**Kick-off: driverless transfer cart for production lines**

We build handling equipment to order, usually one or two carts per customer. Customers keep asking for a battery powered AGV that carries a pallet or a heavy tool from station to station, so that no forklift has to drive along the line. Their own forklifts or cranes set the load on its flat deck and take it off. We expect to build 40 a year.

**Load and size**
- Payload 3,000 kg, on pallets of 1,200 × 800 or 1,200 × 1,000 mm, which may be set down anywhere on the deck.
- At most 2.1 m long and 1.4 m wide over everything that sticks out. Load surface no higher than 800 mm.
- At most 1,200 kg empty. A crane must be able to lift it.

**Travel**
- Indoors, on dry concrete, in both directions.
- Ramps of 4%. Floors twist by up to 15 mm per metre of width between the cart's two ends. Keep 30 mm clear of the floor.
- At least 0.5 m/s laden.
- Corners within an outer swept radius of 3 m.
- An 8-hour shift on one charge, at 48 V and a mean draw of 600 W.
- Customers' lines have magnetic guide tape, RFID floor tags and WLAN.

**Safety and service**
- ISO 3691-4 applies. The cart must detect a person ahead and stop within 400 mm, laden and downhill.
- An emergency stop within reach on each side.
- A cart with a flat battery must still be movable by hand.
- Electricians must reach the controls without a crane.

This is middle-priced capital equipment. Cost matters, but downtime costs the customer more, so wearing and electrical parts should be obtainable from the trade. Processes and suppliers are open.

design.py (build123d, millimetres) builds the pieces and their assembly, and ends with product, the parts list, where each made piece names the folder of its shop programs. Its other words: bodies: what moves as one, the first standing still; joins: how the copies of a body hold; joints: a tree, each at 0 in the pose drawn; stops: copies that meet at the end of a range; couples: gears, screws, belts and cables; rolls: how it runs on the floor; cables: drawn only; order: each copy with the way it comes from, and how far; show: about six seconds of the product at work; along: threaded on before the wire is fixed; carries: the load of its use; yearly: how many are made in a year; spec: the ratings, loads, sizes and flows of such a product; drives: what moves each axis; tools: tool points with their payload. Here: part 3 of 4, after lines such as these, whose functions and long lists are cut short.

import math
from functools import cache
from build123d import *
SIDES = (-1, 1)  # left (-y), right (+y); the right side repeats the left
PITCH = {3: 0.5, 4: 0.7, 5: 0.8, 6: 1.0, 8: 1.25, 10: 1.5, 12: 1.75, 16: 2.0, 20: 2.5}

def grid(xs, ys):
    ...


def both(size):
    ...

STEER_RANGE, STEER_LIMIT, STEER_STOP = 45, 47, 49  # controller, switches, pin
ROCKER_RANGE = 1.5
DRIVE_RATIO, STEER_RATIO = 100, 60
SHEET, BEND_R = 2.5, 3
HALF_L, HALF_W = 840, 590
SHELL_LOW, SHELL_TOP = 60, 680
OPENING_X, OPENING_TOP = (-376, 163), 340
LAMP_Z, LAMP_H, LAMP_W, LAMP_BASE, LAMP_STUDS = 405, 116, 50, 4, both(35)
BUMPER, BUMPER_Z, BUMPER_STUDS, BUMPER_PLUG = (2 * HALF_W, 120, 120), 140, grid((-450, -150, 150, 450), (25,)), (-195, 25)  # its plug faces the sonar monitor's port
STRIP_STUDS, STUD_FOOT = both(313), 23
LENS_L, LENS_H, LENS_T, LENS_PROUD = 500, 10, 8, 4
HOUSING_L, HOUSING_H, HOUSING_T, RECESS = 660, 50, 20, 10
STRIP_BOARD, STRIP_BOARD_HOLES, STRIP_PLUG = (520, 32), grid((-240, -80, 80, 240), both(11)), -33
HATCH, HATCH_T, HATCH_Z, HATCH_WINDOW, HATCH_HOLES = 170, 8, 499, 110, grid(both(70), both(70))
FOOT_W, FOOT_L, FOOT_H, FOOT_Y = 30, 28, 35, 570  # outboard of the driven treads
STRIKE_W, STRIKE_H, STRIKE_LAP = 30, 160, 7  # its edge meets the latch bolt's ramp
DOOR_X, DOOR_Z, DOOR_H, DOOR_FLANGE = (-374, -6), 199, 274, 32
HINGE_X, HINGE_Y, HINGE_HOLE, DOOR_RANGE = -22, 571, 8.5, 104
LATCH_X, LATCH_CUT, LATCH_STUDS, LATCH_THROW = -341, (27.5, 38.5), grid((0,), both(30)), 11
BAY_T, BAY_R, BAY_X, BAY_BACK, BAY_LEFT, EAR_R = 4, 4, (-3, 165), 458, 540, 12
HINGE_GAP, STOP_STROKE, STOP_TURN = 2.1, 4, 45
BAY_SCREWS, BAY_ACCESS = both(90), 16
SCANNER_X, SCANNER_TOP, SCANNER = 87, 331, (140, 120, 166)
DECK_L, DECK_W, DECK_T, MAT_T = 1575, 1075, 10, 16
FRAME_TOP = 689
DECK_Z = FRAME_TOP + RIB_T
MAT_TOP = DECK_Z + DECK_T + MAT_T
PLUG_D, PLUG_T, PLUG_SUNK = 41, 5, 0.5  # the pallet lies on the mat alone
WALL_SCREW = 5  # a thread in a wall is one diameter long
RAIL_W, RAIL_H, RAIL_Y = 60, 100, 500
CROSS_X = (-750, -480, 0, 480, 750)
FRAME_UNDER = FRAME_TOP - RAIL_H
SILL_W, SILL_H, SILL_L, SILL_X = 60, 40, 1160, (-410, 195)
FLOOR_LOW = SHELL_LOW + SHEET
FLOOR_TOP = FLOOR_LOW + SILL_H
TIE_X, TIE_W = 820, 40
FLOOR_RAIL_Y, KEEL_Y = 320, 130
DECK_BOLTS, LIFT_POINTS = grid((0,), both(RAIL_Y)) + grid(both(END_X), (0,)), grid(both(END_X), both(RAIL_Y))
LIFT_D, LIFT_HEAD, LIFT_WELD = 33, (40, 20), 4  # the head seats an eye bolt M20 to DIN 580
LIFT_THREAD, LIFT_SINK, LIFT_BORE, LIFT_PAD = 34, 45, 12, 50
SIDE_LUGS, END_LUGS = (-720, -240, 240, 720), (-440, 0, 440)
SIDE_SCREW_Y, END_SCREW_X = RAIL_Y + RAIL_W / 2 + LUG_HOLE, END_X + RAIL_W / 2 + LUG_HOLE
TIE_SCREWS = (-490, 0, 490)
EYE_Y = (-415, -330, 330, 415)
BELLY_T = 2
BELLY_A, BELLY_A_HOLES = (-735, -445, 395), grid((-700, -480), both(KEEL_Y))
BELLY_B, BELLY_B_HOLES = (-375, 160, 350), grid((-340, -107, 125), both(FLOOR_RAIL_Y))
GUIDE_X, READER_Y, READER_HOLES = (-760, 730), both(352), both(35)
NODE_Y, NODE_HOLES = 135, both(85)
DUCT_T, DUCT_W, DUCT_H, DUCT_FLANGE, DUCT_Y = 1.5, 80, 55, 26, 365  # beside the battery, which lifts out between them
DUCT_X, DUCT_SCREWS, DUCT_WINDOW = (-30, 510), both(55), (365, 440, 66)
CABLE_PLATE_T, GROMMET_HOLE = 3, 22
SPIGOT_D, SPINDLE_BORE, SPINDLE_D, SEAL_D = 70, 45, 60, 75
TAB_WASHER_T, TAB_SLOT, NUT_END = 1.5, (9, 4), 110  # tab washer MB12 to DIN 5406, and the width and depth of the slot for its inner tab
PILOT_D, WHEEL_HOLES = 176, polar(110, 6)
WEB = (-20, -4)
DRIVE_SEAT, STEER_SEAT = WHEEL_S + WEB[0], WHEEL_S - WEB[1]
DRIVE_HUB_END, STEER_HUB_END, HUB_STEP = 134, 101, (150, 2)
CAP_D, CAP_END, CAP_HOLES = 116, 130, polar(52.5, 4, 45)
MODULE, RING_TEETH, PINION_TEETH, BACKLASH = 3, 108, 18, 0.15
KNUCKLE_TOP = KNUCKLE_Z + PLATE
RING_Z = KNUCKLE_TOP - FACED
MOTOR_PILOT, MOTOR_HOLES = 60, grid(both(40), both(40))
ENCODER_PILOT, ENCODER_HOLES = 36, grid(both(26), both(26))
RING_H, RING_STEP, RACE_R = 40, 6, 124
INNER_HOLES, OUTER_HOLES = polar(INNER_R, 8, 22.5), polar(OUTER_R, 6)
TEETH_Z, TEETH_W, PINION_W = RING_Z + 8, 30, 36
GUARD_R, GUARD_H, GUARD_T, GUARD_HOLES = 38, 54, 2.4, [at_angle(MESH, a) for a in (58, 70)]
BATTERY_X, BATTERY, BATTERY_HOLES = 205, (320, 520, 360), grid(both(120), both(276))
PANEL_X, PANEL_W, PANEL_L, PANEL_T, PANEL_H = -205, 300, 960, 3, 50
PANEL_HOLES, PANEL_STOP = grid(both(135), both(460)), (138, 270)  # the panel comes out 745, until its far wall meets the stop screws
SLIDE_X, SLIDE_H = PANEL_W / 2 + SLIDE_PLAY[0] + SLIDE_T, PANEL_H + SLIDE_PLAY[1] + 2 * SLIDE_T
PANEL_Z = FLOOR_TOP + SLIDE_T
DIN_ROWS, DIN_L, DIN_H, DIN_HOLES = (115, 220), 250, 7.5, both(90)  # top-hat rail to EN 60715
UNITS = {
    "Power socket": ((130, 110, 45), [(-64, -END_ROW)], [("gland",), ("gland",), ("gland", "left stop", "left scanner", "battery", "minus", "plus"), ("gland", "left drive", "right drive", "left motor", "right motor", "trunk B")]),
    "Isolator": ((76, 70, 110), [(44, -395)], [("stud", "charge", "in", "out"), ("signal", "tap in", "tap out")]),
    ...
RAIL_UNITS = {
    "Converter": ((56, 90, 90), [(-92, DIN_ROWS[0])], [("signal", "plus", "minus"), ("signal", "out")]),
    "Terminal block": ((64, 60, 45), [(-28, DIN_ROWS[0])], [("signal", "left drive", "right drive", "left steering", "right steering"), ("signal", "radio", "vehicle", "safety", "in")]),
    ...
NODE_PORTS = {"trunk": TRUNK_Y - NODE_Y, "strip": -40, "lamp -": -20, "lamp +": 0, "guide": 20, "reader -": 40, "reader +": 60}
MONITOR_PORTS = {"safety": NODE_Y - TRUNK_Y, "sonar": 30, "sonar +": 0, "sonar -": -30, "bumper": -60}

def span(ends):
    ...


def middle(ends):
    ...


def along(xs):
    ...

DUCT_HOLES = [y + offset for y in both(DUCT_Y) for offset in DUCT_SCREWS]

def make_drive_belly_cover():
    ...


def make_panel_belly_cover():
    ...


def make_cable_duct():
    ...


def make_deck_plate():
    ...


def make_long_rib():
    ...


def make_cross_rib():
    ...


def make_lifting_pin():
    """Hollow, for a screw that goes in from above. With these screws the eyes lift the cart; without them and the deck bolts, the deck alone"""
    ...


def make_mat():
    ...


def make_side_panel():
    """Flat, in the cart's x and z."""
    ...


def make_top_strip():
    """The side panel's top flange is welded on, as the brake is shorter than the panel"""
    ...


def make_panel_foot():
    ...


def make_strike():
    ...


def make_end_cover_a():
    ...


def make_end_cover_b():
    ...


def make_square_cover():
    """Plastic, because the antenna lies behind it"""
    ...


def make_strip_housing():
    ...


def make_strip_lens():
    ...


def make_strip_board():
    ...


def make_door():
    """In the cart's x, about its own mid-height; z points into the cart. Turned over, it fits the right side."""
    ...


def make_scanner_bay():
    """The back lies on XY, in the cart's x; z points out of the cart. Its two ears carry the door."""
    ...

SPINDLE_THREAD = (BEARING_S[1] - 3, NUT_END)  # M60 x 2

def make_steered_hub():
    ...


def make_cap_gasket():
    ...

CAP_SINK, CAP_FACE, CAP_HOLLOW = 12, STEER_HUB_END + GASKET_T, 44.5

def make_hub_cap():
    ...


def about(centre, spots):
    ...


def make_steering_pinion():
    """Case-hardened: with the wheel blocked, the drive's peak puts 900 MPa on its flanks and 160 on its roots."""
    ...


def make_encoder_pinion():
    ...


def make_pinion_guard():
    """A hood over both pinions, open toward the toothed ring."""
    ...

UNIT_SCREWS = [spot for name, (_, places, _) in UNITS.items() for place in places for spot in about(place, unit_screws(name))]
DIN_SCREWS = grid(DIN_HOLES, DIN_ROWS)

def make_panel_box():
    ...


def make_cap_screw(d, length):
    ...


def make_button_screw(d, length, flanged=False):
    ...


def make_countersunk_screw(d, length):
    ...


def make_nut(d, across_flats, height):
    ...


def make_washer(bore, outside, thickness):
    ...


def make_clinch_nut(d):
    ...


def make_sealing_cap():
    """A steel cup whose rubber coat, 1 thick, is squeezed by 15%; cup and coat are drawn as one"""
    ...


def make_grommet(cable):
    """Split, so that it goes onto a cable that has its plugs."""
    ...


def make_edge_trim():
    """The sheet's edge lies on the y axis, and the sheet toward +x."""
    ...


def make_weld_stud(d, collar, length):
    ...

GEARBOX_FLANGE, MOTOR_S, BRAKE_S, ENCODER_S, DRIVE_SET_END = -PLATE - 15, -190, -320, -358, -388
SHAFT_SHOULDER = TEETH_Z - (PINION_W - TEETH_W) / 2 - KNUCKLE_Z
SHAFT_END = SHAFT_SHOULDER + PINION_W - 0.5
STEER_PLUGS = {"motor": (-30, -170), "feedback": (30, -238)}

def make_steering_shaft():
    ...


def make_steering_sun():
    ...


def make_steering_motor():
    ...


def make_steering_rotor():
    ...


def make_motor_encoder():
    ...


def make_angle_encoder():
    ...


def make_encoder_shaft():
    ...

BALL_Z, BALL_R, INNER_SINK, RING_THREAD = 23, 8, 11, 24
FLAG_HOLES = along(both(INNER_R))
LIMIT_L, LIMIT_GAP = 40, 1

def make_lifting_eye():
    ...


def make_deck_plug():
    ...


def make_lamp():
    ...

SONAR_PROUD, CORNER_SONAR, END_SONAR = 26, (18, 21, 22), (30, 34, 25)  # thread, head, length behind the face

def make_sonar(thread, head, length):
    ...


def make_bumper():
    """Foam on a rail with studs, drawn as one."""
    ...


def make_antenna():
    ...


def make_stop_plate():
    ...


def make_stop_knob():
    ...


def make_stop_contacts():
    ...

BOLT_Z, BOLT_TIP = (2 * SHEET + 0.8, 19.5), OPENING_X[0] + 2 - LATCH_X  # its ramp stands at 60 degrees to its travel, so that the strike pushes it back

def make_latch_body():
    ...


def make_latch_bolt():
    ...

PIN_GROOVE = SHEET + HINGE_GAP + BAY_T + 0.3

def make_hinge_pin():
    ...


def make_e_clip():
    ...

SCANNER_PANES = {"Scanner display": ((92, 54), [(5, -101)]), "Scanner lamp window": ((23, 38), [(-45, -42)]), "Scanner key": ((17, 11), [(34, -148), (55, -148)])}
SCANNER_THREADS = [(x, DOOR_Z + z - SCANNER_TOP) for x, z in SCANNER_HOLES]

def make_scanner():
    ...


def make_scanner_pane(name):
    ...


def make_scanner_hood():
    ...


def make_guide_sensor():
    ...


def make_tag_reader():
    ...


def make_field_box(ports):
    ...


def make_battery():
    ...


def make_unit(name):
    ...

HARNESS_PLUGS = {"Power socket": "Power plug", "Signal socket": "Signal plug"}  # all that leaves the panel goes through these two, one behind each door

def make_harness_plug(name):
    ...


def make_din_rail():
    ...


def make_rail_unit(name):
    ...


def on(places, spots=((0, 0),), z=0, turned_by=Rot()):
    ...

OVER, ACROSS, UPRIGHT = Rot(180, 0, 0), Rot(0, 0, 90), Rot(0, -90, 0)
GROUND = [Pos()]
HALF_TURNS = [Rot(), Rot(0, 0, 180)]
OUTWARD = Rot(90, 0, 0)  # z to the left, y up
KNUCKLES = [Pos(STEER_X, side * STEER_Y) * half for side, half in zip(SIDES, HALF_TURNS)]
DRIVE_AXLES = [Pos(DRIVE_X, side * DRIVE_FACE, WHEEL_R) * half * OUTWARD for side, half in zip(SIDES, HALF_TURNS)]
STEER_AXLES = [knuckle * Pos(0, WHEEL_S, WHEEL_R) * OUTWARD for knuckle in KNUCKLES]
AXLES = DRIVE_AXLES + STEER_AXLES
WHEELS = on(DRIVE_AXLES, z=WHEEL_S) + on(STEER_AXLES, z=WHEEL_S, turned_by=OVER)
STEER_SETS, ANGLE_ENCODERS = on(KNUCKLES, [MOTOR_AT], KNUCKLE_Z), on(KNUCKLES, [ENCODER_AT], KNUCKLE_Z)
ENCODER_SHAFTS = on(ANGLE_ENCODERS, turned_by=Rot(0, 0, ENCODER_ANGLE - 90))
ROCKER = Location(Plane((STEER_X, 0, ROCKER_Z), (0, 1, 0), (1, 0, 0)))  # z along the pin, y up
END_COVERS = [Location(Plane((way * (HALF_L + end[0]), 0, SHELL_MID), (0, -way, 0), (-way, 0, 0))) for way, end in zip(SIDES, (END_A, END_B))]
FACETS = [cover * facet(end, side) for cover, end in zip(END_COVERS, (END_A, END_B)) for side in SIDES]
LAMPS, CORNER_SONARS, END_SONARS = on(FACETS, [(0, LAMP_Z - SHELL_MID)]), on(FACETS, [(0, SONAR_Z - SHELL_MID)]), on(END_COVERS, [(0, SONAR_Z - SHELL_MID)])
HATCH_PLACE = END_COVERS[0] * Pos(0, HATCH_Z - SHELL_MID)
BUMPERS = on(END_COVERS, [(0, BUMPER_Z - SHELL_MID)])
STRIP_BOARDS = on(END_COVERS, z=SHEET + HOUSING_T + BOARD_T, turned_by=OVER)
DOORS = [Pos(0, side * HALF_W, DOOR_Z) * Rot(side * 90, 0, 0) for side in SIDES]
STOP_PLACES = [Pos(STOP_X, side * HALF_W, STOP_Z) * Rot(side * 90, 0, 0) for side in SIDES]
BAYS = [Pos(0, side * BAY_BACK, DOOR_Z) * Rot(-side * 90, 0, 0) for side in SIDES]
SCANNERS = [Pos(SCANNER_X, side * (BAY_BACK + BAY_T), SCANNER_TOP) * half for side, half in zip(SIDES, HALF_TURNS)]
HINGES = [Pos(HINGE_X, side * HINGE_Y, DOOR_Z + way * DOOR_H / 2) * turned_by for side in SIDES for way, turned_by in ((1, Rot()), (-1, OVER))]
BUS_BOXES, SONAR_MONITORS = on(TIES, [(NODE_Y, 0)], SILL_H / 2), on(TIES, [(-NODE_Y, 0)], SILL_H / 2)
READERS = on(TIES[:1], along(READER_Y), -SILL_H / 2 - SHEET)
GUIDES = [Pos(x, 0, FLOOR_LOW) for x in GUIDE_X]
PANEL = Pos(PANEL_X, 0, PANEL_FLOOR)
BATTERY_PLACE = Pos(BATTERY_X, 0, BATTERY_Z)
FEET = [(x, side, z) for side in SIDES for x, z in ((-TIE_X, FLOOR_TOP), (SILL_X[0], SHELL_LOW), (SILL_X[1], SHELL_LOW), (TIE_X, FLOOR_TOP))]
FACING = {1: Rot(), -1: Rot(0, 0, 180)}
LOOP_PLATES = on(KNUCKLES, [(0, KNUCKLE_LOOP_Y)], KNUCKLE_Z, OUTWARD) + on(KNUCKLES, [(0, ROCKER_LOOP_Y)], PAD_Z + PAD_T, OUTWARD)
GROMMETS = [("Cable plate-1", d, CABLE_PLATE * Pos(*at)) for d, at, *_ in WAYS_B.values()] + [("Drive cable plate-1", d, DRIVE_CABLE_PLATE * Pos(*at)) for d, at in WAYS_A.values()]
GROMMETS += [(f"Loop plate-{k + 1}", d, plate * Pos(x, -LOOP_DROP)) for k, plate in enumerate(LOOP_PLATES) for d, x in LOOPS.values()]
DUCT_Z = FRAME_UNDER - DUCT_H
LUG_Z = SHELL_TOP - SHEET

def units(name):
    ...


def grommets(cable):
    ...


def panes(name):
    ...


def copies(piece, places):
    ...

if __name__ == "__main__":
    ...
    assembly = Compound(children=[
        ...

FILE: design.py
        *copies(make_steering_shaft(), STEER_SETS),  # Steering shaft
        *copies(make_steering_sun(), STEER_SETS),  # Steering sun
        *copies(make_steering_motor(), STEER_SETS),  # Steering motor
        *copies(make_steering_rotor(), STEER_SETS),  # Steering rotor
        *copies(make_motor_encoder(), STEER_SETS),  # Motor encoder
        *copies(make_cap_screw(8, 25), on(STEER_SETS, MOTOR_HOLES, -12, OVER)),  # Steering gearbox screw
        *copies(make_steering_pinion(), on(STEER_SETS, z=SHAFT_SHOULDER)),  # Steering pinion
        *copies(make_washer(8.4, 24, 2), on(STEER_SETS, z=SHAFT_SHOULDER + PINION_W)),  # Pinion washer
        *copies(make_cap_screw(8, 16), on(STEER_SETS, z=SHAFT_SHOULDER + PINION_W + 2)),  # Pinion screw
        *copies(make_angle_encoder(), ANGLE_ENCODERS),  # Angle encoder
        *copies(make_encoder_shaft(), ENCODER_SHAFTS),  # Encoder shaft
        *copies(make_cap_screw(5, 16), on(ANGLE_ENCODERS, ENCODER_HOLES, -6, OVER)),  # Encoder screw
        *copies(make_encoder_pinion(), on(ENCODER_SHAFTS, z=SHAFT_SHOULDER)),  # Encoder pinion
        *copies(make_washer(5.5, 18, 2), on(ANGLE_ENCODERS, z=SHAFT_SHOULDER + PINION_W)),  # Encoder pinion washer
        *copies(make_cap_screw(5, 16), on(ANGLE_ENCODERS, z=SHAFT_SHOULDER + PINION_W + 2)),  # Encoder pinion screw
        *copies(make_pinion_guard(), on(KNUCKLES, z=KNUCKLE_TOP)),  # Pinion guard
        *copies(make_cap_screw(5, 65), on(KNUCKLES, GUARD_HOLES, KNUCKLE_TOP + GUARD_H)),  # Guard screw
        *copies(make_steered_hub(), STEER_AXLES),  # Steered hub
        *copies(make_washer(13, 24, 2.5), on(STEER_AXLES, WHEEL_HOLES, STEER_SEAT + span(WEB))),  # Steered wheel washer
        *copies(make_cap_screw(12, 35), on(STEER_AXLES, WHEEL_HOLES, STEER_SEAT + span(WEB) + 2.5)),  # Steered wheel bolt
        *copies(make_sealing_cap(), on(STEER_AXLES, z=NUT_END - 1)),  # Spindle plug
        *copies(make_cap_gasket(), on(STEER_AXLES, z=STEER_HUB_END)),  # Cap gasket
        *copies(make_hub_cap(), STEER_AXLES),  # Hub cap
        *copies(make_cap_screw(4, 25), on(STEER_AXLES, CAP_HOLES, CAP_END - CAP_SINK)),  # Hub cap screw

        BATTERY_PLACE * make_battery(),  # Battery-1
        *copies(make_cap_screw(8, 16), on([BATTERY_PLACE], BATTERY_HOLES, 5)),  # Battery screw
        Pos(PANEL_X, 0, PANEL_Z) * make_panel_box(),  # Panel box-1
        *copies(make_clinch_nut(4), on([PANEL], UNIT_SCREWS + DIN_SCREWS, -PANEL_T, OVER)),  # Panel nut
        *copies(make_button_screw(WALL_SCREW, 10, True), on([PANEL], PANEL_HOLES)),  # Panel screw
        *copies(make_cap_screw(WALL_SCREW, 16), on([Pos(PANEL_X, 0)], grid(both(PANEL_STOP[0]), (-PANEL_STOP[1],)), FLOOR_TOP + SLIDE_H)),  # Panel stop screw
        *copies(make_unit("Power socket"), units("Power socket")),  # Power socket
        *copies(make_harness_plug("Power socket"), units("Power socket")),  # Power plug
        *copies(make_unit("Signal socket"), units("Signal socket")),  # Signal socket
        *copies(make_harness_plug("Signal socket"), units("Signal socket")),  # Signal plug
        *copies(make_unit("Service box"), units("Service box")),  # Service box
        *copies(make_unit("Precharge"), units("Precharge")),  # Precharge
        *copies(make_unit("Fuse box"), units("Fuse box")),  # Fuse box
        *copies(make_unit("Isolator"), units("Isolator")),  # Isolator
        *copies(make_unit("Charge socket"), units("Charge socket")),  # Charge socket
        *copies(make_unit("Contactor"), units("Contactor")),  # Contactor
        *copies(make_unit("Bus block"), units("Bus block")),  # Bus block
        *copies(make_unit("Traction drive"), units("Traction drive")),  # Traction drive
        *copies(make_unit("Steering drive"), units("Steering drive")),  # Steering drive
        *copies(make_unit("Buzzer"), units("Buzzer")),  # Buzzer
        *copies(make_cap_screw(4, 8), on([PANEL], UNIT_SCREWS, 3)),  # Unit screw
        *copies(make_din_rail(), on([PANEL], grid((0,), DIN_ROWS))),  # DIN rail
        *copies(make_button_screw(4, 6), on([PANEL], DIN_SCREWS, 1)),  # DIN rail screw
        *copies(make_rail_unit("Converter"), units("Converter")),  # Converter
        *copies(make_rail_unit("Terminal block"), units("Terminal block")),  # Terminal block
        *copies(make_rail_unit("Safety controller"), units("Safety controller")),  # Safety controller
        *copies(make_rail_unit("Vehicle controller"), units("Vehicle controller")),  # Vehicle controller
        *copies(make_rail_unit("Radio"), units("Radio")),  # Radio
        *copies(make_cable_duct(), on(GROUND, grid((middle(DUCT_X),), both(DUCT_Y)), DUCT_Z)),  # Cable duct
        *copies(make_edge_trim(), [Pos(x, y, DUCT_Z) * way for y in both(DUCT_Y) for x, way in zip((DUCT_X[0], DUCT_WINDOW[0]), HALF_TURNS)]),  # Edge trim
        *copies(make_grommet(4), grommets(4)),  # Small grommet
        *copies(make_grommet(6), grommets(6)),  # Medium grommet
        *copies(make_grommet(9), grommets(9)),  # Large grommet
        *copies(make_grommet(11), grommets(11)),  # Motor grommet
        *copies(make_button_screw(WALL_SCREW, 10, True), on(GROUND, grid(CROSS_X[2:4], DUCT_HOLES), FRAME_UNDER - DUCT_T, OVER)),  # Duct screw
        *copies(make_field_box(NODE_PORTS), BUS_BOXES),  # Bus box
        *copies(make_field_box(MONITOR_PORTS), SONAR_MONITORS),  # Sonar monitor
        *copies(make_button_screw(WALL_SCREW, 12), on(BUS_BOXES + SONAR_MONITORS, along(NODE_HOLES), 6)),  # Bus box screw
        *copies(make_guide_sensor(), GUIDES),  # Guide sensor
        *copies(make_button_screw(WALL_SCREW, 12), on(GUIDES, grid((0,), both(KEEL_Y)), -6, OVER)),  # Guide sensor screw
        *copies(make_tag_reader(), READERS),  # Tag reader
        *copies(make_button_screw(WALL_SCREW, 12), on(READERS, along(READER_HOLES), -3.5, OVER)),  # Tag reader screw
        *copies(make_lifting_eye(), on(GROUND, grid(SILL_X[:1], EYE_Y), FLOOR_TOP)),  # Lifting eye

        *copies(make_scanner_bay(), BAYS),  # Scanner bay
        *copies(make_button_screw(WALL_SCREW, 10, True), [Pos(BAY_X[1] - BAY_T, side * RAIL_Y, DOOR_Z + z) * UPRIGHT for side in SIDES for z in BAY_SCREWS]),  # Bay screw
        *copies(make_scanner(), SCANNERS),  # Scanner
        *copies(make_scanner_hood(), on(SCANNERS, [(0, -SCANNER[1] / 2)], -SCANNER[2])),  # Scanner hood
        *copies(make_scanner_pane("Scanner display"), panes("Scanner display")),  # Scanner display
        *copies(make_scanner_pane("Scanner lamp window"), panes("Scanner lamp window")),  # Scanner lamp window
        *copies(make_scanner_pane("Scanner key"), panes("Scanner key")),  # Scanner key
        *copies(make_button_screw(6, 12), [scanner * Pos(x, BAY_T, z) * Rot(-90, 0, 0) for scanner in SCANNERS for x, z in SCANNER_THREADS]),  # Scanner screw
        *copies(make_door(), DOORS),  # Door
        *copies(make_hinge_pin(), HINGES),  # Hinge pin
        *copies(make_washer(8.4, 16, 1.6), on(HINGES, z=-SHEET - HINGE_GAP + 0.1)),  # Hinge washer
        *copies(make_e_clip(), on(HINGES, z=-PIN_GROOVE - 0.725)),  # Hinge clip
        *copies(make_stop_plate(), STOP_PLACES),  # Stop plate
        *copies(make_stop_knob(), STOP_PLACES),  # Stop knob
        *copies(make_stop_contacts(), STOP_PLACES),  # Stop contacts
        *copies(make_latch_body(), on(DOORS, [(LATCH_X, 0)])),  # Latch body
        *copies(make_latch_bolt(), on(DOORS, [(LATCH_X, 0)])),  # Latch bolt
        *copies(make_weld_stud(4, 5.5, 14), on(DOORS, about((LATCH_X, 0), LATCH_STUDS), SHEET)),  # Latch stud
        *copies(make_nut(4, 7, 3.2), on(DOORS, about((LATCH_X, 0), LATCH_STUDS), SHEET + 5)),  # Latch nut
        *copies(make_side_panel(), [Pos(0, side * (HALF_W - SHEET / 2)) * OUTWARD for side in SIDES]),  # Side panel
        *copies(make_top_strip(), [Pos(0, side * SIDE_SCREW_Y, LUG_Z) * FACING[side] for side in SIDES]),  # Top strip
        *copies(make_panel_foot(), [Pos(x, side * FOOT_Y, z) * FACING[side] for x, side, z in FEET]),  # Panel foot
        *copies(make_strike(), on(DOORS, [(OPENING_X[0] + STRIKE_LAP - STRIKE_W / 2, 0)], SHEET)),  # Strike
        *copies(make_button_screw(6, 10, True), on(GROUND, [(x, side * SIDE_SCREW_Y) for side in SIDES for x in SIDE_LUGS] + grid(both(END_SCREW_X), END_LUGS), SHELL_TOP)),  # Top screw
        *copies(make_button_screw(WALL_SCREW, 10, True), on(GROUND, grid(both(TIE_X), both(FOOT_Y)), FLOOR_TOP + SHEET)),  # Foot screw
        *copies(make_button_screw(WALL_SCREW, 10, True), on(GROUND, grid(SILL_X, both(FOOT_Y)) + grid(both(TIE_X), TIE_SCREWS), SHELL_LOW, OVER)),  # Bottom screw
        END_COVERS[0] * make_end_cover_a(),  # End cover A-1
        END_COVERS[1] * make_end_cover_b(),  # End cover B-1
        *copies(make_lamp(), LAMPS),  # Lamp
        *copies(make_nut(5, 8, 4.7), on(LAMPS, grid((0,), LAMP_STUDS), SHEET)),  # Lamp nut
        *copies(make_sonar(*CORNER_SONAR), CORNER_SONARS),  # Corner sensor
        *copies(make_nut(18, 24, 4), on(CORNER_SONARS, z=SHEET)),  # Corner sensor nut
        *copies(make_sonar(*END_SONAR), END_SONARS),  # End sensor
        *copies(make_nut(30, 36, 5), on(END_SONARS, z=SHEET)),  # End sensor nut
        *copies(make_bumper(), BUMPERS),  # Bumper
        *copies(make_nut(8, 13, 9.2), on(BUMPERS, BUMPER_STUDS, SHEET)),  # Bumper nut
        *copies(make_weld_stud(6, STUD_FOOT, 30), on(END_COVERS, along(STRIP_STUDS), SHEET)),  # Strip stud
        *copies(make_strip_housing(), on(END_COVERS, z=SHEET)),  # Strip housing
        *copies(make_nut(6, 10, 5.2), on(END_COVERS, along(STRIP_STUDS), SHEET + HOUSING_T)),  # Strip nut
        *copies(make_strip_lens(), on(END_COVERS, z=SHEET + RECESS - LENS_PROUD)),  # Strip lens
        *copies(make_strip_board(), STRIP_BOARDS),  # Strip board
        *copies(make_cap_screw(3, 6), on(STRIP_BOARDS, STRIP_BOARD_HOLES, 0, OVER)),  # Strip board screw
        HATCH_PLACE * OVER * make_square_cover(),  # Square cover-1
        HATCH_PLACE * make_antenna(),  # Antenna-1
        *copies(make_clinch_nut(5), on([HATCH_PLACE], HATCH_HOLES, SHEET)),  # Clinch nut
        *copies(make_countersunk_screw(5, 16), on([HATCH_PLACE], HATCH_HOLES, 0.15 - HATCH_T, OVER)),  # Square cover screw
        Pos(0, 0, FLOOR_LOW - BELLY_T) * make_drive_belly_cover(),  # Drive belly cover-1
        Pos(0, 0, FLOOR_LOW - BELLY_T) * make_panel_belly_cover(),  # Panel belly cover-1
        *copies(make_button_screw(WALL_SCREW, 10, True), on(GROUND, BELLY_A_HOLES + BELLY_B_HOLES, FLOOR_LOW - BELLY_T, OVER)),  # Belly screw

        Pos(0, 0, DECK_Z) * make_deck_plate(),  # Deck plate-1
        *copies(make_long_rib(), on(GROUND, grid((0,), both(RAIL_Y)), FRAME_TOP)),  # Long rib
        *copies(make_cross_rib(), on(GROUND, along(CROSS_X), FRAME_TOP, ACROSS)),  # Cross rib
        Pos(0, 0, DECK_Z + DECK_T) * make_mat(),  # Mat-1
        *copies(make_cap_screw(20, 40), on(GROUND, DECK_BOLTS, DECK_Z)),  # Deck bolt
        *copies(make_lifting_pin(), on(GROUND, LIFT_POINTS, DECK_Z)),  # Lifting pin
        *copies(make_cap_screw(10, 100), on(GROUND, LIFT_POINTS, DECK_Z + LIFT_HEAD[1] - LIFT_SINK)),  # Lifting screw
        *copies(make_deck_plug(), on(GROUND, DECK_BOLTS + LIFT_POINTS, MAT_TOP - PLUG_SUNK)),  # Deck plug
    ])


# ---------------------------------------------------------------- product

def named(piece, *numbers):
    return [f"{piece}-{n}" for n in numbers]


def first(piece, count):
    return named(piece, *range(1, count + 1))


def nth(k, *pieces):
    """The copies of the k-th side, axle or end (from 0); (piece, n) has n copies in each."""
    counted = [piece if isinstance(piece, tuple) else (piece, 1) for piece in pieces]
    return [f"{piece}-{k * n + i + 1}" for piece, n in counted for i in range(n)]


def made(name, material, finish, **more):
    return {name: {"folder": name.lower().replace(" ", "_"), "material": material, "finish": finish, **more}}


def bought(name, finish, grams, material="steel", **more):
    return {"bought": name, "finish": finish, "material": material, "grams": grams, **more}


def thread(male, d, start, end, pitch=None):
    return {"male": male, "d": d, "pitch": pitch or PITCH[d], "from": list(start), "to": list(end)}


def tapped(spots, d, top, depth, pitch=None):
    return [thread(False, d, (x, y, top), (x, y, top - depth), pitch) for x, y in spots]


def spot(place, x=0, y=0, z=0):
    return tuple(round(v, 3) for v in (place * Pos(x, y, z)).position)


def way(place, x=0, y=0, z=1):
    return tuple(round(b - a, 3) for a, b in zip(spot(place), spot(place, x, y, z)))


S355, S235, DC01 = "structural steel S355", "mild steel S235", "steel DC01"
FRAME_PAINT, SHELL_PAINT, DECK_PAINT = "#25272b paint", "#b9babd paint", "#ecc93e paint"
DRIVE_SET = "planetary gearbox 100:1 with hollow shaft 35, brushless motor 48 V 1 kW 3000 rpm, spring brake 24 V 4 N m and encoder 1000 ppr"
STEER_SET = "planetary gearbox 60:1 for 70 N m, peak 160 and 6 kN radial, with brushless motor 48 V 400 W 3000 rpm and encoder"
SLEWING_RING = "sealed four-point slewing ring bearing, 108 induction-hardened teeth module 3"
TAPER_BEARING = "taper roller bearing 32012, 60 x 95 x 23"
ANGLE_ENCODER = "absolute multiturn encoder 58 mm, 24 V, keyed shaft 12"
SCANNER_UNIT = "safety laser scanner with display, 24 V 10 W"
STOP_SWITCH = "emergency stop actuator 22 mm, red knob on a yellow plate, turn to release"
LATCH = "flush slide latch with spring"
TYRE = "press-on tyre 360/100-270 for 2500 kg, cast polyurethane of 93 Shore A bonded to a steel band"
POWER_CONNECTOR = "modular connector with locking lever, contacts for 2 x 200 A, 6 x 70 A, 6 x 40 A and signals"
SIGNAL_CONNECTOR = "modular connector with locking lever, shielded contacts for 4 A and one coaxial"
GROMMET_PIECES = {4: "Small grommet", 6: "Medium grommet", 9: "Large grommet", 11: "Motor grommet"}

PIECES = {}
for name in ("Rail", "End member", "Crossmember", "Deck boss", "Lifting pad", "Shell lug", "Post", "Tail post", "Bay post", "Sill", "Tie", "Floor rail", "Drive keel", "Steering keel", "Drive plate", "Clevis seat", "Clevis",
             "Battery tray", "Panel slide", "Rocker beam", "Rocker boss", "Ring pad", "Knuckle plate", "Knuckle leg", "Gusset", "Stop pin", "Cable plate", "Drive cable plate", "Loop plate"):
    PIECES |= made(name, S355, FRAME_PAINT)
for name in ("Deck plate", "Long rib", "Cross rib", "Lifting pin"):
    PIECES |= made(name, S355, DECK_PAINT)
for name in ("Side panel", "Top strip", "Panel foot", "Strike", "End cover A", "End cover B", "Door"):
    PIECES |= made(name, DC01, SHELL_PAINT)
for name in ("Panel box", "Cable duct"):
    PIECES |= made(name, "galvanised steel DX51D", "zinc steel")
for name in ("Drive belly cover", "Panel belly cover"):
    PIECES |= made(name, DC01, "black paint")
for name, material, finish in (
        ("Mat", "rubber NR", "#2e2f33 rubber"), ("Square cover", "ABS", "#b9babd plastic"), ("Strip housing", "aluminium 6061-T6", "#8c1f28 paint"), ("Strip lens", "acrylic", "#e2505a plastic"),
        ("Strip board", "FR4", "white plastic"), ("Wheel core", "cast iron", "#363c4a paint"),
        ("Drive hub", "ductile iron", "#c4c5c8 paint"), ("Steered hub", "ductile iron", "#363c4a paint"), ("Hub cover", "aluminium 6061-T6", "#c4c5c8 paint"), ("Hub cap", "aluminium 6061-T6", "aluminium"),
        ("Half shaft", "alloy steel 42CrMo4", "steel"), ("Drive flange", "steel C45", "steel"), ("Steering pinion", "case-hardening steel 16MnCr5", "steel"), ("Encoder pinion", "acetal (POM)", "white plastic"),
        ("Scanner bay", S355, "black paint"), ("Pinion guard", "PETG", "yellow plastic"), ("Cover gasket", "card", "card"), ("Cap gasket", "card", "card"),
        ("Rocker pin", "alloy steel 42CrMo4", "steel"), ("Rocker bush", "phosphor bronze", "bronze"), ("Keeper", S355, "zinc steel")):
    PIECES |= made(name, material, finish)
PIECES |= made("Spindle", "alloy steel 42CrMo4", "steel", threads=[thread(True, SPINDLE_D, (0, 0, SPINDLE_THREAD[1]), (0, 0, SPINDLE_THREAD[0]), 2)])
for size, names in {
        "ISO4762 M3x6": ("Strip board screw",), "ISO4762 M4x8": ("Unit screw", "Limit flag"), "ISO4762 M4x25": ("Hub cap screw",),
        "ISO4762 M5x16": ("Encoder screw", "Encoder pinion screw", "Panel stop screw"), "ISO4762 M8x16": ("Pinion screw", "Battery screw"), "ISO4762 M8x25": ("Flange screw", "Keeper screw", "Steering gearbox screw"),
        "ISO4762 M10x30": ("Spindle screw", "Gearbox screw"), "ISO4762 M10x45": ("Inner ring screw",), "ISO4762 M12x35": ("Steered wheel bolt",), "ISO4762 M12x40": ("Outer ring screw",), "ISO4762 M16x45": ("Clevis screw",), "ISO4762 M20x40": ("Deck bolt",),
        "ISO7380 M4x6": ("DIN rail screw",), "ISO4762 M5x65": ("Guard screw",), "ISO4762 M10x100": ("Lifting screw",), "ISO7040 M8": ("Buffer nut", "Bumper nut"), "CLINCH M4": ("Panel nut",),
        "ISO7380 M5x12": ("Bus box screw", "Guide sensor screw", "Tag reader screw"), "ISO7380 M6x12": ("Scanner screw",), "ISO10642 M5x16": ("Hub cover screw", "Square cover screw"),
        "ISO7089 M12": ("Steered wheel washer",), "ISO4032 M4": ("Latch nut",), "ISO4032 M6": ("Strip nut",), "ISO4032 M5": ("Lamp nut",), "ISO4035 M12x1": ("Limit switch nut",), "ISO2338 10x24": ("Outer dowel", "Inner dowel"),
        "CLINCH M5": ("Clinch nut",), "ISO2338 12x32": ("Clevis dowel",), "NYLON M8": ("Hinge washer",), "DIN6799 6": ("Hinge clip",), "ORING 135x1.5": ("O-ring",)}.items():
    PIECES |= {name: {"bought": size} for name in names}
for d, names in {6: ("Top screw",), WALL_SCREW: ("Panel screw", "Duct screw", "Bay screw", "Foot screw", "Bottom screw", "Belly screw")}.items():
    PIECES |= {name: bought(f"flanged button head screw ISO 7380-2 M{d} x 10", "zinc steel", 3, threads=[thread(True, d, (0, 0, 0), (0, 0, -10))]) for name in names}
for d, name in GROMMET_PIECES.items():
    PIECES[name] = bought(f"split cable grommet with strain relief, hole {GROMMET_HOLE}, cable {d}", "black rubber", 6, "rubber EPDM")
PIECES |= {
    "Edge trim": bought("edge trim clip for sheet of 1 to 2", "black rubber", 3, "rubber EPDM"),
    "Spindle plug": bought("rubber-coated sealing cap 45 x 7", "black rubber", 12, "rubber NBR"),
    "Grease nipple": bought("grease nipple DIN 71412 A M8 x 1", "zinc steel", 4, threads=[thread(True, 8, (0, 0, 0), (0, 0, -5.5), 1)]),
    "Drive wheel bolt": {"bought": "ISO4762 M12x35", "finish": "blackened steel"},
    "Drive wheel washer": {"bought": "ISO7089 M12", "finish": "blackened steel"},
    "Pinion washer": bought("large washer ISO 7093 for M8", "zinc steel", 6),
    "Encoder pinion washer": bought("large washer ISO 7094 for M5", "zinc steel", 4),
    "Bearing cone": bought(TAPER_BEARING, "steel", 400),
    "Bearing cup": bought(TAPER_BEARING, "steel", 200),
    "Shaft seal": bought("radial shaft seal 75 x 95 x 10, DIN 3760", "black rubber", 40, "rubber NBR"),
    "Lock nut": bought("bearing nut KM12, M60 x 2, DIN 981", "steel", 170, threads=tapped([(0, 0)], SPINDLE_D, 11, 11, 2)),
    "Tab washer": bought("tab washer MB12, DIN 5406", "steel", 22),
    "Tread": bought(TYRE, "#b5353f rubber", 4500, "TPU"),
    "Tyre band": bought(TYRE, "#363c4a paint", 5500),
    "Key": bought("parallel key DIN 6885 A 10 x 8 x 90", "steel", 55),
    "Drive gearbox": bought(DRIVE_SET, "#3b3f46 paint", 7500),
    "Drive carrier": bought(DRIVE_SET, "steel", 3000),
    "Drive sun": bought(DRIVE_SET, "steel", 900),
    "Drive motor": bought(DRIVE_SET, "black paint", 2900, "aluminium"),
    "Drive rotor": bought(DRIVE_SET, "steel", 1400),
    "Brake": bought(DRIVE_SET, "zinc steel", 1000),
    "Brake disc": bought(DRIVE_SET, "steel", 90),
    "Drive encoder": bought(DRIVE_SET, "black plastic", 150, "PA6"),
    "Steering gearbox": bought(STEER_SET, "aluminium", 2400),
    "Steering shaft": bought(STEER_SET, "steel", 1000, threads=tapped([(0, 0)], 8, SHAFT_END, 19)),
    "Steering sun": bought(STEER_SET, "steel", 300),
    "Steering motor": bought(STEER_SET, "black paint", 1000, "aluminium"),
    "Steering rotor": bought(STEER_SET, "steel", 500),
    "Motor encoder": bought(STEER_SET, "black plastic", 120, "PA6"),
    "Angle encoder": bought(ANGLE_ENCODER, "aluminium", 300, "aluminium"),
    "Encoder shaft": bought(ANGLE_ENCODER, "steel", 130, threads=tapped([(0, 0)], 5, SHAFT_END, 19)),
    "Toothed ring": bought(SLEWING_RING, "steel", 9200, threads=tapped(OUTER_HOLES, 12, RING_STEP + RING_H, RING_THREAD)),
    "Inner ring": bought(SLEWING_RING, "steel", 7400, threads=tapped(FLAG_HOLES, 4, RING_H, 12)),
    "Limit switch": bought("inductive proximity sensor M12 x 1, 24 V", "brass", 25, "brass", threads=[thread(True, 12, (0, 0, 0), (0, 0, LIMIT_L), 1)]),
    "Buffer": bought("rubber buffer 40 x 25 with stud M8 x 23", "black rubber", 60, "rubber NR", threads=[thread(True, 8, (0, 0, 0), (0, 0, -23))]),
    "Lifting eye": bought("eye bolt DIN 580 M20", "zinc steel", 450),
    "Deck plug": bought("flush blanking plug 41", "#3a3b40 plastic", 6, "LDPE"),
    "Battery": bought("LiFePO4 battery 48 V 150 Ah with fuse, BMS protection, thermistor and CAN", "black paint", 100000),
    "Fuse box": bought("fuse box 80 V with fuses of 125 A and 10 A", "black plastic", 250, "PBT-GF30 V0"),
    "Isolator": bought("two-pole battery isolator switch 48 V 250 A", "#c0281e plastic", 600, "PBT-GF30 V0"),
    "Charge socket": bought("finger-safe charge socket 48 V 80 A with pilot contact", "#2d5fa8 plastic", 300, "PC V0"),
    "Power socket": bought(POWER_CONNECTOR, "aluminium", 900, "aluminium"),
    "Power plug": bought(POWER_CONNECTOR, "aluminium", 700, "aluminium"),
    "Signal socket": bought(SIGNAL_CONNECTOR, "aluminium", 700, "aluminium"),
    "Signal plug": bought(SIGNAL_CONNECTOR, "aluminium", 500, "aluminium"),
    "Service box": bought("control station 24 V with key switch, reset button, charge gauge, pendant socket, and brake release on its own 24 V inlet", "grey plastic", 650, "PC V0"),
    "Precharge": bought("precharge unit 48 V, 22 ohm 50 W, with relay 24 V", "aluminium", 180, "aluminium"),
    "Contactor": bought("contactor 48 V 200 A, coil 24 V 6 W, with mirror contact", "black plastic", 700, "PBT-GF30 V0"),
    "Bus block": bought("two-pole distribution block 250 A with fuses 2 x 40 A and 2 x 20 A", "dark grey plastic", 450, "PA6 V0"),
    "Traction drive": bought("servo drive 48 V 30 A, 70 A peak, CAN, safe torque off, safe speed, logic 24 V", "aluminium", 800, "aluminium"),
    "Steering drive": bought("servo drive 48 V 12 A, 24 A peak, CAN, safe torque off, logic 24 V", "aluminium", 550, "aluminium"),
    "Buzzer": bought("buzzer 24 V 1 W", "black plastic", 60, "ABS"),
    "DIN rail": bought("top-hat rail 35 x 7.5, EN 60715", "zinc steel", 85),
    "Converter": bought("DC converter 48 V to 24 V 240 W, fused", "aluminium", 650, "aluminium"),
    "Terminal block": bought("fused distribution terminals 24 V 10 A", "grey plastic", 150, "PA6 V0"),
    "Safety controller": bought("safety controller PL e, 24 V 6 W, with two-pole monitored outputs of 2 A", "yellow plastic", 500, "PC V0"),
    "Vehicle controller": bought("vehicle controller with CAN, 24 V 12 W", "dark grey plastic", 700, "PC V0"),
    "Radio": bought("WLAN client 24 V 4 W", "#2d5fa8 plastic", 300, "PC V0"),
    "Antenna": bought("self-adhesive puck antenna 2.4 and 5 GHz", "black plastic", 60, "ABS"),
    "Bus box": bought("CAN input and output box with M12 sockets, 24 V 4 A", "dark grey plastic", 350, "PA6"),
    "Sonar monitor": bought("safety evaluation unit PL d for three ultrasonic heads and a two-channel bumper, two outputs, 24 V 3 W", "yellow plastic", 350, "PA6"),
    "Bumper": bought("foam safety bumper 1180 x 120 x 120 on an aluminium rail, PL d, two channels, yields 50 after switching", "black rubber", 5000, "rubber EPDM", threads=[thread(True, 8, (x, y, 16), (x, y, 0)) for x, y in BUMPER_STUDS]),
    "Guide sensor": bought("magnetic tape guide sensor 24 V 1 W", "black plastic", 250, "ABS"),
    "Tag reader": bought("RFID floor tag reader 24 V 2 W", "#c4c5c8 plastic", 90, "ABS"),
    "Scanner": bought(SCANNER_UNIT, "#e3c23c paint", 1900, "aluminium", threads=[thread(False, 6, (x, 0, z), (x, -12, z)) for x, z in SCANNER_THREADS]),
    "Scanner hood": bought(SCANNER_UNIT, "black plastic", 300, "PC"),
    **{name: bought(SCANNER_UNIT, "black plastic", grams, "PC") for name, grams in zip(SCANNER_PANES, (15, 3, 1))},
    "Stop plate": bought(STOP_SWITCH, "#e3c23c plastic", 45, "PA6", threads=[thread(True, 22, (0, 0, 14), (0, 0, 1), 1.5)]),
    "Stop knob": bought(STOP_SWITCH, "#a82f38 plastic", 40, "PA6"),
    "Stop contacts": bought("contact block 2 NC 24 V 6 A with ring nut", "black plastic", 70, "PA6", threads=tapped([(0, 0)], 22, SHEET + 15, 15, 1.5)),
    "Latch body": bought(LATCH, "black plastic", 10, "PA6"),
    "Latch bolt": bought(LATCH, "black plastic", 5, "PA6"),
    "Hinge pin": bought("grooved clevis pin 8 x 12", "zinc steel", 6),
    "Lamp": bought("amber LED marker lamp 24 V 2 W", "#f5a566 plastic", 80, "PC", threads=[thread(True, 5, (0, y, 10), (0, y, 0)) for y in LAMP_STUDS]),
    "Corner sensor": bought("safety ultrasonic sensor M18 x 1, PL d, range 1 m, beam 120 degrees, 24 V", "#d8d9db plastic", 40, "PBT", threads=[thread(True, 18, (0, 0, CORNER_SONAR[2]), (0, 0, 0), 1)]),
    "Corner sensor nut": bought("sensor nut M18 x 1", "brass", 7, "brass", threads=tapped([(0, 0)], 18, 4, 4, 1)),
    "End sensor": bought("safety ultrasonic sensor M30 x 1.5, PL d, range 2.5 m, beam 120 degrees, 24 V", "#d8d9db plastic", 90, "PBT", threads=[thread(True, 30, (0, 0, END_SONAR[2]), (0, 0, 0), 1.5)]),
    "End sensor nut": bought("sensor nut M30 x 1.5", "brass", 17, "brass", threads=tapped([(0, 0)], 30, 5, 5, 1.5)),
    "Strip stud": bought("weld stud M6 x 30 with a round foot", "steel", 10, S235, threads=[thread(True, 6, (0, 0, 30), (0, 0, 4))]),
    "Latch stud": bought("weld stud ISO 13918 M4 x 14", "steel", 2, S235, threads=[thread(True, 4, (0, 0, 14), (0, 0, 2))]),
}

HANDS = ("left", "right")
DRIVE_SET_PARTS = ("Drive gearbox", "Drive carrier", "Drive sun", "Drive motor", "Drive rotor", "Brake", "Brake disc", "Drive encoder")
STEER_SET_PARTS = ("Steering gearbox", "Steering shaft", "Steering sun", "Steering motor", "Steering rotor", "Motor encoder")
HUB_PARTS = (("Bearing cup", 2), "Shaft seal", "Wheel core", "Tyre band", "Tread")
BODIES = {"frame": [], "rocker": ["Rocker beam-1", "Rocker boss-1", "Grease nipple-1"]}
JOINTS = [{"name": "rocker", "type": "hinge", "on": "frame", "moves": "rocker", "at": spot(ROCKER), "axis": (1, 0, 0), "range": both(ROCKER_RANGE), "holds_by": "load"}]
COUPLES, DRIVES = [], []
STOPS = [{"joint": "rocker", "at": side * ROCKER_RANGE, "between": nth(k, "Buffer", "Rail")} for k, side in enumerate(SIDES)]


def grommets_in(plate):
    plates = lambda cable: [its_plate for its_plate, d, _ in GROMMETS if d == cable]
    return [f"{piece}-{n}" for cable, piece in GROMMET_PIECES.items() for n, its_plate in enumerate(plates(cable), 1) if its_plate == plate]


def hinge(name, carrier, place, axis, **more):
    JOINTS.append({"name": name, "type": "hinge", "on": carrier, "moves": name, "at": spot(place), "axis": axis, **more})


for k, (hand, side) in enumerate(zip(HANDS, SIDES)):
    BODIES["rocker"] += nth(k, "Rocker bush", "Buffer", "Buffer nut", "Ring pad", ("Limit switch", 2), ("Limit switch nut", 2), "Toothed ring", ("Outer ring screw", 6), ("Outer dowel", 2))
    BODIES["rocker"] += [f"Loop plate-{k + 3}", *grommets_in(f"Loop plate-{k + 3}")]
    BODIES |= {
        f"{hand} drive wheel": nth(k, *HUB_PARTS, "Drive hub", ("Drive wheel washer", 6), ("Drive wheel bolt", 6), "Half shaft", "Key", "Drive flange", ("Flange screw", 6), "Cover gasket", "Hub cover", "O-ring", ("Hub cover screw", 2), "Drive carrier"),
        f"{hand} drive rotor": nth(k, "Drive rotor", "Drive sun", "Brake disc"),
        f"{hand} steering": nth(k, "Knuckle plate", "Knuckle leg", ("Gusset", 2), "Stop pin", "Inner ring", ("Inner ring screw", 8), ("Inner dowel", 2), "Limit flag", "Steering gearbox", "Steering motor", "Motor encoder",
                                ("Steering gearbox screw", 4), "Angle encoder", ("Encoder screw", 4), "Pinion guard", ("Guard screw", 2), "Spindle plug", "Loop plate")
                            + nth(k + 2, "Spindle", ("Spindle screw", 6), ("Bearing cone", 2), "Tab washer", "Lock nut") + grommets_in(f"Loop plate-{k + 1}"),
        f"{hand} steering pinion": nth(k, "Steering shaft", "Steering pinion", "Pinion washer", "Pinion screw"),
        f"{hand} steering rotor": nth(k, "Steering rotor", "Steering sun"),
        f"{hand} encoder pinion": nth(k, "Encoder shaft", "Encoder pinion", "Encoder pinion washer", "Encoder pinion screw"),
        f"{hand} steered wheel": nth(k + 2, *HUB_PARTS) + nth(k, "Steered hub", ("Steered wheel washer", 6), ("Steered wheel bolt", 6), "Cap gasket", "Hub cap", ("Hub cap screw", 4)),
        f"{hand} door": nth(k, "Door", "Latch body", ("Latch stud", 2), ("Latch nut", 2)),
        f"{hand} latch": nth(k, "Latch bolt"),
        f"{hand} stop knob": nth(k, "Stop knob"),
    }
    hinge(f"{hand} drive wheel", "frame", WHEELS[k], (0, 1, 0))
    hinge(f"{hand} drive rotor", "frame", DRIVE_AXLES[k] * Pos(0, 0, middle((MOTOR_S, BRAKE_S))), (0, 1, 0))
    hinge(f"{hand} steering", "rocker", KNUCKLES[k] * Pos(0, 0, RING_Z + BALL_Z), (0, 0, 1), range=both(STEER_RANGE))
    hinge(f"{hand} steering pinion", f"{hand} steering", STEER_SETS[k], (0, 0, 1))
    hinge(f"{hand} steering rotor", f"{hand} steering", STEER_SETS[k] * Pos(0, 0, STEER_PLUGS["motor"][1]), (0, 0, 1))
    hinge(f"{hand} encoder pinion", f"{hand} steering", ANGLE_ENCODERS[k], (0, 0, 1))
    hinge(f"{hand} steered wheel", f"{hand} steering", WHEELS[k + 2], (0, 1, 0))
    hinge(f"{hand} door", "frame", Pos(HINGE_X, side * HINGE_Y, DOOR_Z), (0, 0, -side), range=(0, DOOR_RANGE), after={f"{hand} latch": LATCH_THROW}, holds_by=nth(k, "Latch bolt", "Strike"))
    JOINTS.append({"name": f"{hand} latch", "type": "slide", "on": f"{hand} door", "moves": f"{hand} latch", "at": spot(DOORS[k], LATCH_X, 0, middle(BOLT_Z)), "axis": (1, 0, 0), "range": (0, LATCH_THROW), "holds_by": nth(k, "Latch bolt", "Latch body")})  # by the unit's own spring
    JOINTS.append({"name": f"{hand} stop knob", "type": "turn-slide", "on": "frame", "moves": f"{hand} stop knob", "at": spot(STOP_PLACES[k]), "axis": way(STOP_PLACES[k]),
                   "range": {"slide": (0, STOP_STROKE), "turn": (0, STOP_TURN)}, "holds_by": nth(k, "Stop knob", "Stop plate")})  # pushed, it latches inside its unit; turned by its grip, it lets go
    COUPLES += [
        {"follows": f"{hand} drive rotor", "drive": f"{hand} drive wheel", "ratio": DRIVE_RATIO, "between": nth(k, "Drive sun", "Drive carrier"), "unit": True},
        {"follows": f"{hand} steering pinion", "drive": f"{hand} steering", "ratio": RING_TEETH / PINION_TEETH, "between": nth(k, "Steering pinion", "Toothed ring")},
        {"follows": f"{hand} encoder pinion", "drive": f"{hand} steering", "ratio": RING_TEETH / PINION_TEETH, "between": nth(k, "Encoder pinion", "Toothed ring")},
        {"follows": f"{hand} steering rotor", "drive": f"{hand} steering pinion", "ratio": STEER_RATIO, "between": nth(k, "Steering sun", "Steering shaft"), "unit": True}]
    DRIVES += [
        {"joint": f"{hand} drive wheel", "by": nth(k, "Drive motor", "Drive rotor"), "rated": 270, "peak": 540, "speed": 180, "brake": True},  # 3.18 N m x 100 x 0.86
        {"joint": f"{hand} steering", "by": nth(k, "Steering motor", "Steering rotor"), "rated": 400, "peak": 800, "speed": 50}]  # 1.27 N m x 60 x 6 x 0.88, and twice that at the drive's 24 A: 140 N m on the gearbox's shaft


def joined(how, piece, others):
    return [[piece, other, how] for other in others]


MEMBERS = ["End member-1", *first("Crossmember", 3), "End member-2"]
GROMMET_PLATES = ["Cable plate-1", "Drive cable plate-1", *first("Loop plate", 4)]
PANEL_NUTS = first("Panel nut", len(UNIT_SCREWS + DIN_SCREWS))
# Every screw without a locking nut goes in with medium thread locker, for which there is no join
JOINS = [*joined("weld", "Rocker beam-1", ["Rocker boss-1", *first("Ring pad", 2), *named("Loop plate", 3, 4)]), *joined("press", "Rocker boss-1", first("Rocker bush", 2)),
         *joined("weld", "Deck plate-1", first("Long rib", 2) + first("Cross rib", 5)), ["Mat-1", "Deck plate-1", "glue"], *joined("press", "Mat-1", first("Deck plug", 8)),
         *joined("weld", "Battery tray-1", ["Sill-2", *first("Floor rail", 2)]), *joined("weld", "Clevis seat-1", ["Crossmember-3", "End member-2"]), *joined("press", "Clevis-1", first("Clevis dowel", 2)),
         *joined("weld", "Tail post-1", ["End member-2", "Tie-2"]), *joined("weld", "Rail-1", named("Lifting pad", 1, 3)), *joined("weld", "Rail-2", named("Lifting pad", 2, 4)),
         *joined("weld", "Long rib-1", named("Lifting pin", 1, 3)), *joined("weld", "Long rib-2", named("Lifting pin", 2, 4)), ["Cable plate-1", "Crossmember-3", "weld"], ["Drive cable plate-1", "Crossmember-1", "weld"],
         *[join for plate in GROMMET_PLATES for join in joined("press", plate, grommets_in(plate))],
         *joined("press", "Panel box-1", PANEL_NUTS), *joined("press", "End cover A-1", first("Clinch nut", 4)), ["Antenna-1", "Square cover-1", "glue"],
         *joined("snap", "DIN rail-1", ["Converter-1", "Terminal block-1", "Safety controller-1"]), *joined("snap", "DIN rail-2", ["Vehicle controller-1", "Radio-1"]),
         *joined("rests", "Sill-1", first("Lifting eye", 4))]
for k in range(2):
    JOINS += [
        *joined("weld", f"Rail-{k + 1}", MEMBERS + nth(k, "Post", "Bay post", ("Shell lug", 4), "Deck boss")),
        *joined("weld", f"End member-{k + 1}", [f"Deck boss-{k + 3}", *named("Shell lug", *range(9 + 3 * k, 12 + 3 * k))]),
        *joined("weld", f"Drive plate-{k + 1}", ["End member-1", "Crossmember-1", "Sill-1", "Tie-1"]),
        *joined("weld", "Sill-1", nth(k, "Post", "Floor rail", "Drive keel")), *joined("weld", "Sill-2", nth(k, "Bay post", "Floor rail")),
        ["Tie-1", f"Drive keel-{k + 1}", "weld"], ["Tie-2", f"Steering keel-{k + 1}", "weld"],
        *joined("weld", f"Panel slide-{k + 1}", first("Floor rail", 2)),
        *joined("weld", f"Knuckle plate-{k + 1}", nth(k, "Knuckle leg", ("Gusset", 2), "Stop pin", "Loop plate")), *joined("weld", f"Knuckle leg-{k + 1}", nth(k, ("Gusset", 2))),
        *joined("press", f"Knuckle plate-{k + 1}", nth(k, ("Inner dowel", 2))), *joined("press", f"Toothed ring-{k + 1}", nth(k, ("Outer dowel", 2))),
        *joined("weld", f"Side panel-{k + 1}", nth(k, "Top strip", "Strike", ("Panel foot", 4))), *joined("weld", f"End cover {'AB'[k]}-1", nth(k, ("Strip stud", 2))),
        [*nth(k, "Strip lens", "Strip housing"), "glue"], *joined("weld", f"Door-{k + 1}", nth(k, ("Latch stud", 2))), *joined("press", f"Half shaft-{k + 1}", nth(k, "Key", "Drive flange")),
        [f"Spindle plug-{k + 1}", f"Spindle-{k + 3}", "press"], *joined("clamp", f"Cable duct-{k + 1}", nth(k, ("Edge trim", 2)))]
HUBS = first("Drive hub", 2) + first("Steered hub", 2)
for k, hub in enumerate(HUBS):
    JOINS += [*joined("press", hub, nth(k, ("Bearing cup", 2), "Shaft seal")), [*nth(k, "Tyre band", "Wheel core"), "press"]]

UP, DOWN = (0, 0, 1), (0, 0, -1)


def put(names, direction=None, travel=60, **more):
    step = {"put": [names] if isinstance(names, str) else names, **more}
    return step | ({"from": direction, "travel": travel} if direction else {})


def group(name, *steps):
    return {"group": name, "steps": list(steps)}


def back(direction):
    return tuple(-v for v in direction)


def hub_steps(k):
    """Hub k with its bearings and seal; the nut sets them, and a tab is bent into it."""
    out, inner, outer = way(AXLES[k]), *(nth(2 * k + i, "Bearing cup", "Bearing cone") for i in range(2))
    return [group(f"hub {k + 1}", put(HUBS[k]), put(inner, back(out)), put(outer, out, 80), put(nth(k, "Shaft seal"), back(out))),
            put(f"@hub {k + 1}", out, 120), put(nth(k, "Tab washer"), out), put(nth(k, "Lock nut"), out)]


def wheel_steps(k, kind):
    out = way(AXLES[k])
    return [group(f"wheel {k + 1}", put(nth(k, "Wheel core")), put(nth(k, "Tyre band", "Tread"), back(way(WHEELS[k])), 120)),
            put(f"@wheel {k + 1}", out, 140),
            put(nth(k % 2, (f"{kind} wheel washer", 6)), out, 80), put(nth(k % 2, (f"{kind} wheel bolt", 6)), out, 100)]


def frame_steps():
    return [put("Rail-1"), put(MEMBERS, (0, 1, 0)), put("Rail-2", (0, 1, 0)), put(first("Deck boss", 4), DOWN, 120),
            put(nth(0, ("Shell lug", 4)), (0, -1, 0)), put(nth(1, ("Shell lug", 4)), (0, 1, 0)), put(named("Shell lug", 9, 10, 11), (-1, 0, 0)), put(named("Shell lug", 12, 13, 14), (1, 0, 0)),
            put("Clevis seat-1", UP, 120), put(first("Lifting pad", 4), DOWN), put("Tail post-1", (1, 0, 0)), put(first("Post", 2) + first("Bay post", 2) + first("Drive plate", 2), DOWN), put(first("Sill", 2), DOWN),
            put(first("Floor rail", 2) + first("Drive keel", 2), DOWN), put(first("Tie", 2), DOWN), put(first("Steering keel", 2), DOWN),
            put(first("Panel slide", 2), (0, -1, 0), 1100), put("Battery tray-1", UP, 620), put("Cable plate-1", path=[(-30, 0, 0), (0, 0, 360)]), put("Drive cable plate-1", path=[(30, 0, 0), (0, 0, 280)])]


def grommet_step(k):
    """Into loop plate k."""
    return put(grommets_in(f"Loop plate-{k + 1}"), back(way(LOOP_PLATES[k])), 20)


def knuckle_steps(k):
    """The outer dowels are pressed into the loose slewing ring, with the anvil under its toothed ring, so that no force passes through the balls."""
    out = way(STEER_AXLES[k])
    return group(
        f"{HANDS[k]} knuckle", put(nth(k, "Knuckle plate")), put(nth(k, "Knuckle leg"), DOWN), put(nth(k, ("Gusset", 2), "Loop plate"), DOWN, 300), put(nth(k, "Stop pin"), UP), put(nth(k, ("Inner dowel", 2)), UP),
        group(f"{HANDS[k]} slewing ring", put(nth(k, "Toothed ring", "Inner ring")), put(nth(k, ("Outer dowel", 2)), UP)),
        put(f"@{HANDS[k]} slewing ring", UP, 80), put(nth(k, ("Inner ring screw", 8), "Limit flag"), UP),
        put(nth(k, *STEER_SET_PARTS), DOWN, 360), put(nth(k, ("Steering gearbox screw", 4)), DOWN), put(nth(k, "Angle encoder", "Encoder shaft"), DOWN, 80), put(nth(k, ("Encoder screw", 4)), DOWN),
        put(nth(k, "Steering pinion", "Encoder pinion"), UP), put(nth(k, "Pinion washer", "Encoder pinion washer"), UP), put(nth(k, "Pinion screw", "Encoder pinion screw"), UP),
        put(nth(k, "Pinion guard"), UP), put(nth(k, ("Guard screw", 2)), UP, 80),
        put(nth(k + 2, "Spindle"), out), put(nth(k + 2, ("Spindle screw", 6)), out), put(nth(k, "Spindle plug"), out), grommet_step(k))


def steering_steps():
    """The whole axle is built on the bench, lifted in from below and screwed on from above."""
    steps = [put("Rocker beam-1"), put("Rocker boss-1", (1, 0, 0), 160), put(first("Ring pad", 2) + named("Loop plate", 3, 4), DOWN), put("Rocker bush-1", (-1, 0, 0)), put("Rocker bush-2", (1, 0, 0)), put(first("Buffer", 2), UP),
             *[put(nth(k, "Buffer nut"), path=[(0, 0, -25), (0, side * 60, 0)]) for k, side in enumerate(SIDES)], put("Grease nipple-1", DOWN), grommet_step(2), grommet_step(3),
             put("Clevis-1", UP, 160), put(first("Clevis dowel", 2), UP), put("Rocker pin-1", (1, 0, 0), 240), put("Keeper-1", DOWN), put(first("Keeper screw", 2), (-1, 0, 0))]
    for k, hand in enumerate(HANDS):
        steps += [knuckle_steps(k), put(f"@{hand} knuckle", DOWN, 140), put(nth(k, ("Outer ring screw", 6), ("Limit switch", 2)), UP), put(nth(k, ("Limit switch nut", 2)), UP)]
    return [group("steering axle", *steps), put("@steering axle", path=[(0, 0, -60), (-25, 0, 0), (0, 0, -560)]), put(first("Clevis screw", 4), UP, 120)]


def axle_steps(k):
    out = way(DRIVE_AXLES[k])
    steer = way(STEER_AXLES[k])
    return [put(nth(k, "Spindle"), out), put(nth(k, ("Spindle screw", 6)), out),
            put(nth(k, *DRIVE_SET_PARTS), path=[tuple(-15 * v for v in out), (15, 0, 0), (0, 0, 620)]), put(nth(k, ("Gearbox screw", 4)), path=[tuple(-385 * v for v in out), (0, 0, 620)]), *hub_steps(k),
            group(f"half shaft {k + 1}", put(nth(k, "Drive flange")), put(nth(k, "Half shaft"), out, 260), put(nth(k, "Key"), UP)), put(f"@half shaft {k + 1}", out, 260), put(nth(k, ("Flange screw", 6)), out), put(nth(k, "Cover gasket"), out),
            group(f"hub cover {k + 1}", put(nth(k, "Hub cover")), put(nth(k, "O-ring"), back(out))), put(f"@hub cover {k + 1}", out), put(nth(k, ("Hub cover screw", 2)), out), *wheel_steps(k, "Drive"),
            *hub_steps(k + 2), put(nth(k, "Cap gasket"), steer), put(nth(k, "Hub cap"), steer), put(nth(k, ("Hub cap screw", 4)), steer), *wheel_steps(k + 2, "Steered")]


def panel_steps():
    standing = [copy for name, (_, places, _) in UNITS.items() for copy in first(name, len(places))] + [f"{plug}-1" for plug in HARNESS_PLUGS.values()]
    return [put("Panel box-1"), put(PANEL_NUTS, DOWN), put(standing + first("DIN rail", 2), UP, 140),
            put(first("Unit screw", len(UNIT_SCREWS)) + first("DIN rail screw", 4), UP, 140), put([f"{name}-1" for name in RAIL_UNITS], UP, 140)]


def duct_steps(k):
    return [group(f"{HANDS[k]} duct", put(nth(k, "Cable duct")), put(nth(2 * k, "Edge trim"), (-1, 0, 0), 20), put(nth(2 * k + 1, "Edge trim"), path=[(20, 0, 0), (0, 0, -20)])),
            put(f"@{HANDS[k]} duct", path=[(0, 0, -15), (900, 0, 0)])]


def deck_steps():
    return [group("deck", put("Deck plate-1"), put(first("Long rib", 2), DOWN), put(first("Cross rib", 5), DOWN), put(first("Lifting pin", 4), UP, 140), put("Mat-1", UP)),
            put("@deck", UP, 140), put(first("Deck bolt", 4) + first("Lifting screw", 4), UP, 160), put(first("Deck plug", 8), UP)]


def bay_steps(k):
    out = (0, SIDES[k], 0)
    return [put(nth(k, "Scanner bay"), out, 160), put(nth(k, ("Bay screw", 2)), path=[(-60, 0, 0), (0, 160 * SIDES[k], 0)]),
            put(nth(k, "Scanner", "Scanner hood", "Scanner display", "Scanner lamp window", ("Scanner key", 2)), out, 160), put(nth(k, ("Scanner screw", 4)), back(out))]


def side_steps(k):
    out = (0, SIDES[k], 0)
    from_above, from_below = ([(-60, 0, 0), (0, -inward * SIDES[k], 0), (0, 0, rise)] for inward, rise in ((150, 400), (45, -40)))
    return [group(f"{HANDS[k]} side", put(nth(k, "Side panel")), put(nth(k, "Top strip", "Strike", ("Panel foot", 4)), back(out)),
                  put(nth(k, "Stop plate", "Stop knob"), out), put(nth(k, "Stop contacts"), back(out))), put(f"@{HANDS[k]} side", out, 80),
            group(f"{HANDS[k]} door", put(nth(k, "Door")), put(nth(k, ("Latch stud", 2)), back(out)),
                  put(nth(k, "Latch body", "Latch bolt"), back(out)), put(nth(k, ("Latch nut", 2)), back(out))),
            put(f"@{HANDS[k]} door", path=[(10, 0, 0), (0, 100 * SIDES[k], 0)]), put(nth(2 * k, "Hinge washer"), path=from_above), put(nth(2 * k + 1, "Hinge washer"), path=from_below),
            put(nth(2 * k, "Hinge pin"), path=[(0, 0, 30), *from_above]), put(nth(2 * k + 1, "Hinge pin"), DOWN, 30),
            put(nth(2 * k, "Hinge clip"), path=from_above), put(nth(2 * k + 1, "Hinge clip"), path=from_below)]


def end_steps(k):
    inward = way(END_COVERS[k])
    steps = [put(f"End cover {'AB'[k]}-1"), put(nth(k, ("Strip stud", 2)), inward)]
    if k == 0:
        steps += [put(first("Clinch nut", 4), inward), put("Square cover-1", back(inward)), put(first("Square cover screw", 4), back(inward)), put("Antenna-1", inward)]
    steps += [group(f"strip {k + 1}", put(nth(k, "Strip housing")), put(nth(k, "Strip lens"), back(inward)), put(nth(k, "Strip board"), inward), put(nth(k, ("Strip board screw", 8)), inward)),
              put(f"@strip {k + 1}", inward), put(nth(k, ("Strip nut", 2)), inward), put(nth(k, "End sensor"), back(inward)), put(nth(k, "End sensor nut"), inward),
              put(nth(k, "Bumper"), back(inward)), put(nth(k, ("Bumper nut", 4)), inward)]
    for i in (2 * k, 2 * k + 1):
        steps += [put(nth(i, "Lamp", "Corner sensor"), back(way(FACETS[i]))), put(nth(i, ("Lamp nut", 2), "Corner sensor nut"), way(FACETS[i]))]
    return [group(f"end {'AB'[k]}", *steps), put(f"@end {'AB'[k]}", back(inward), 120)]
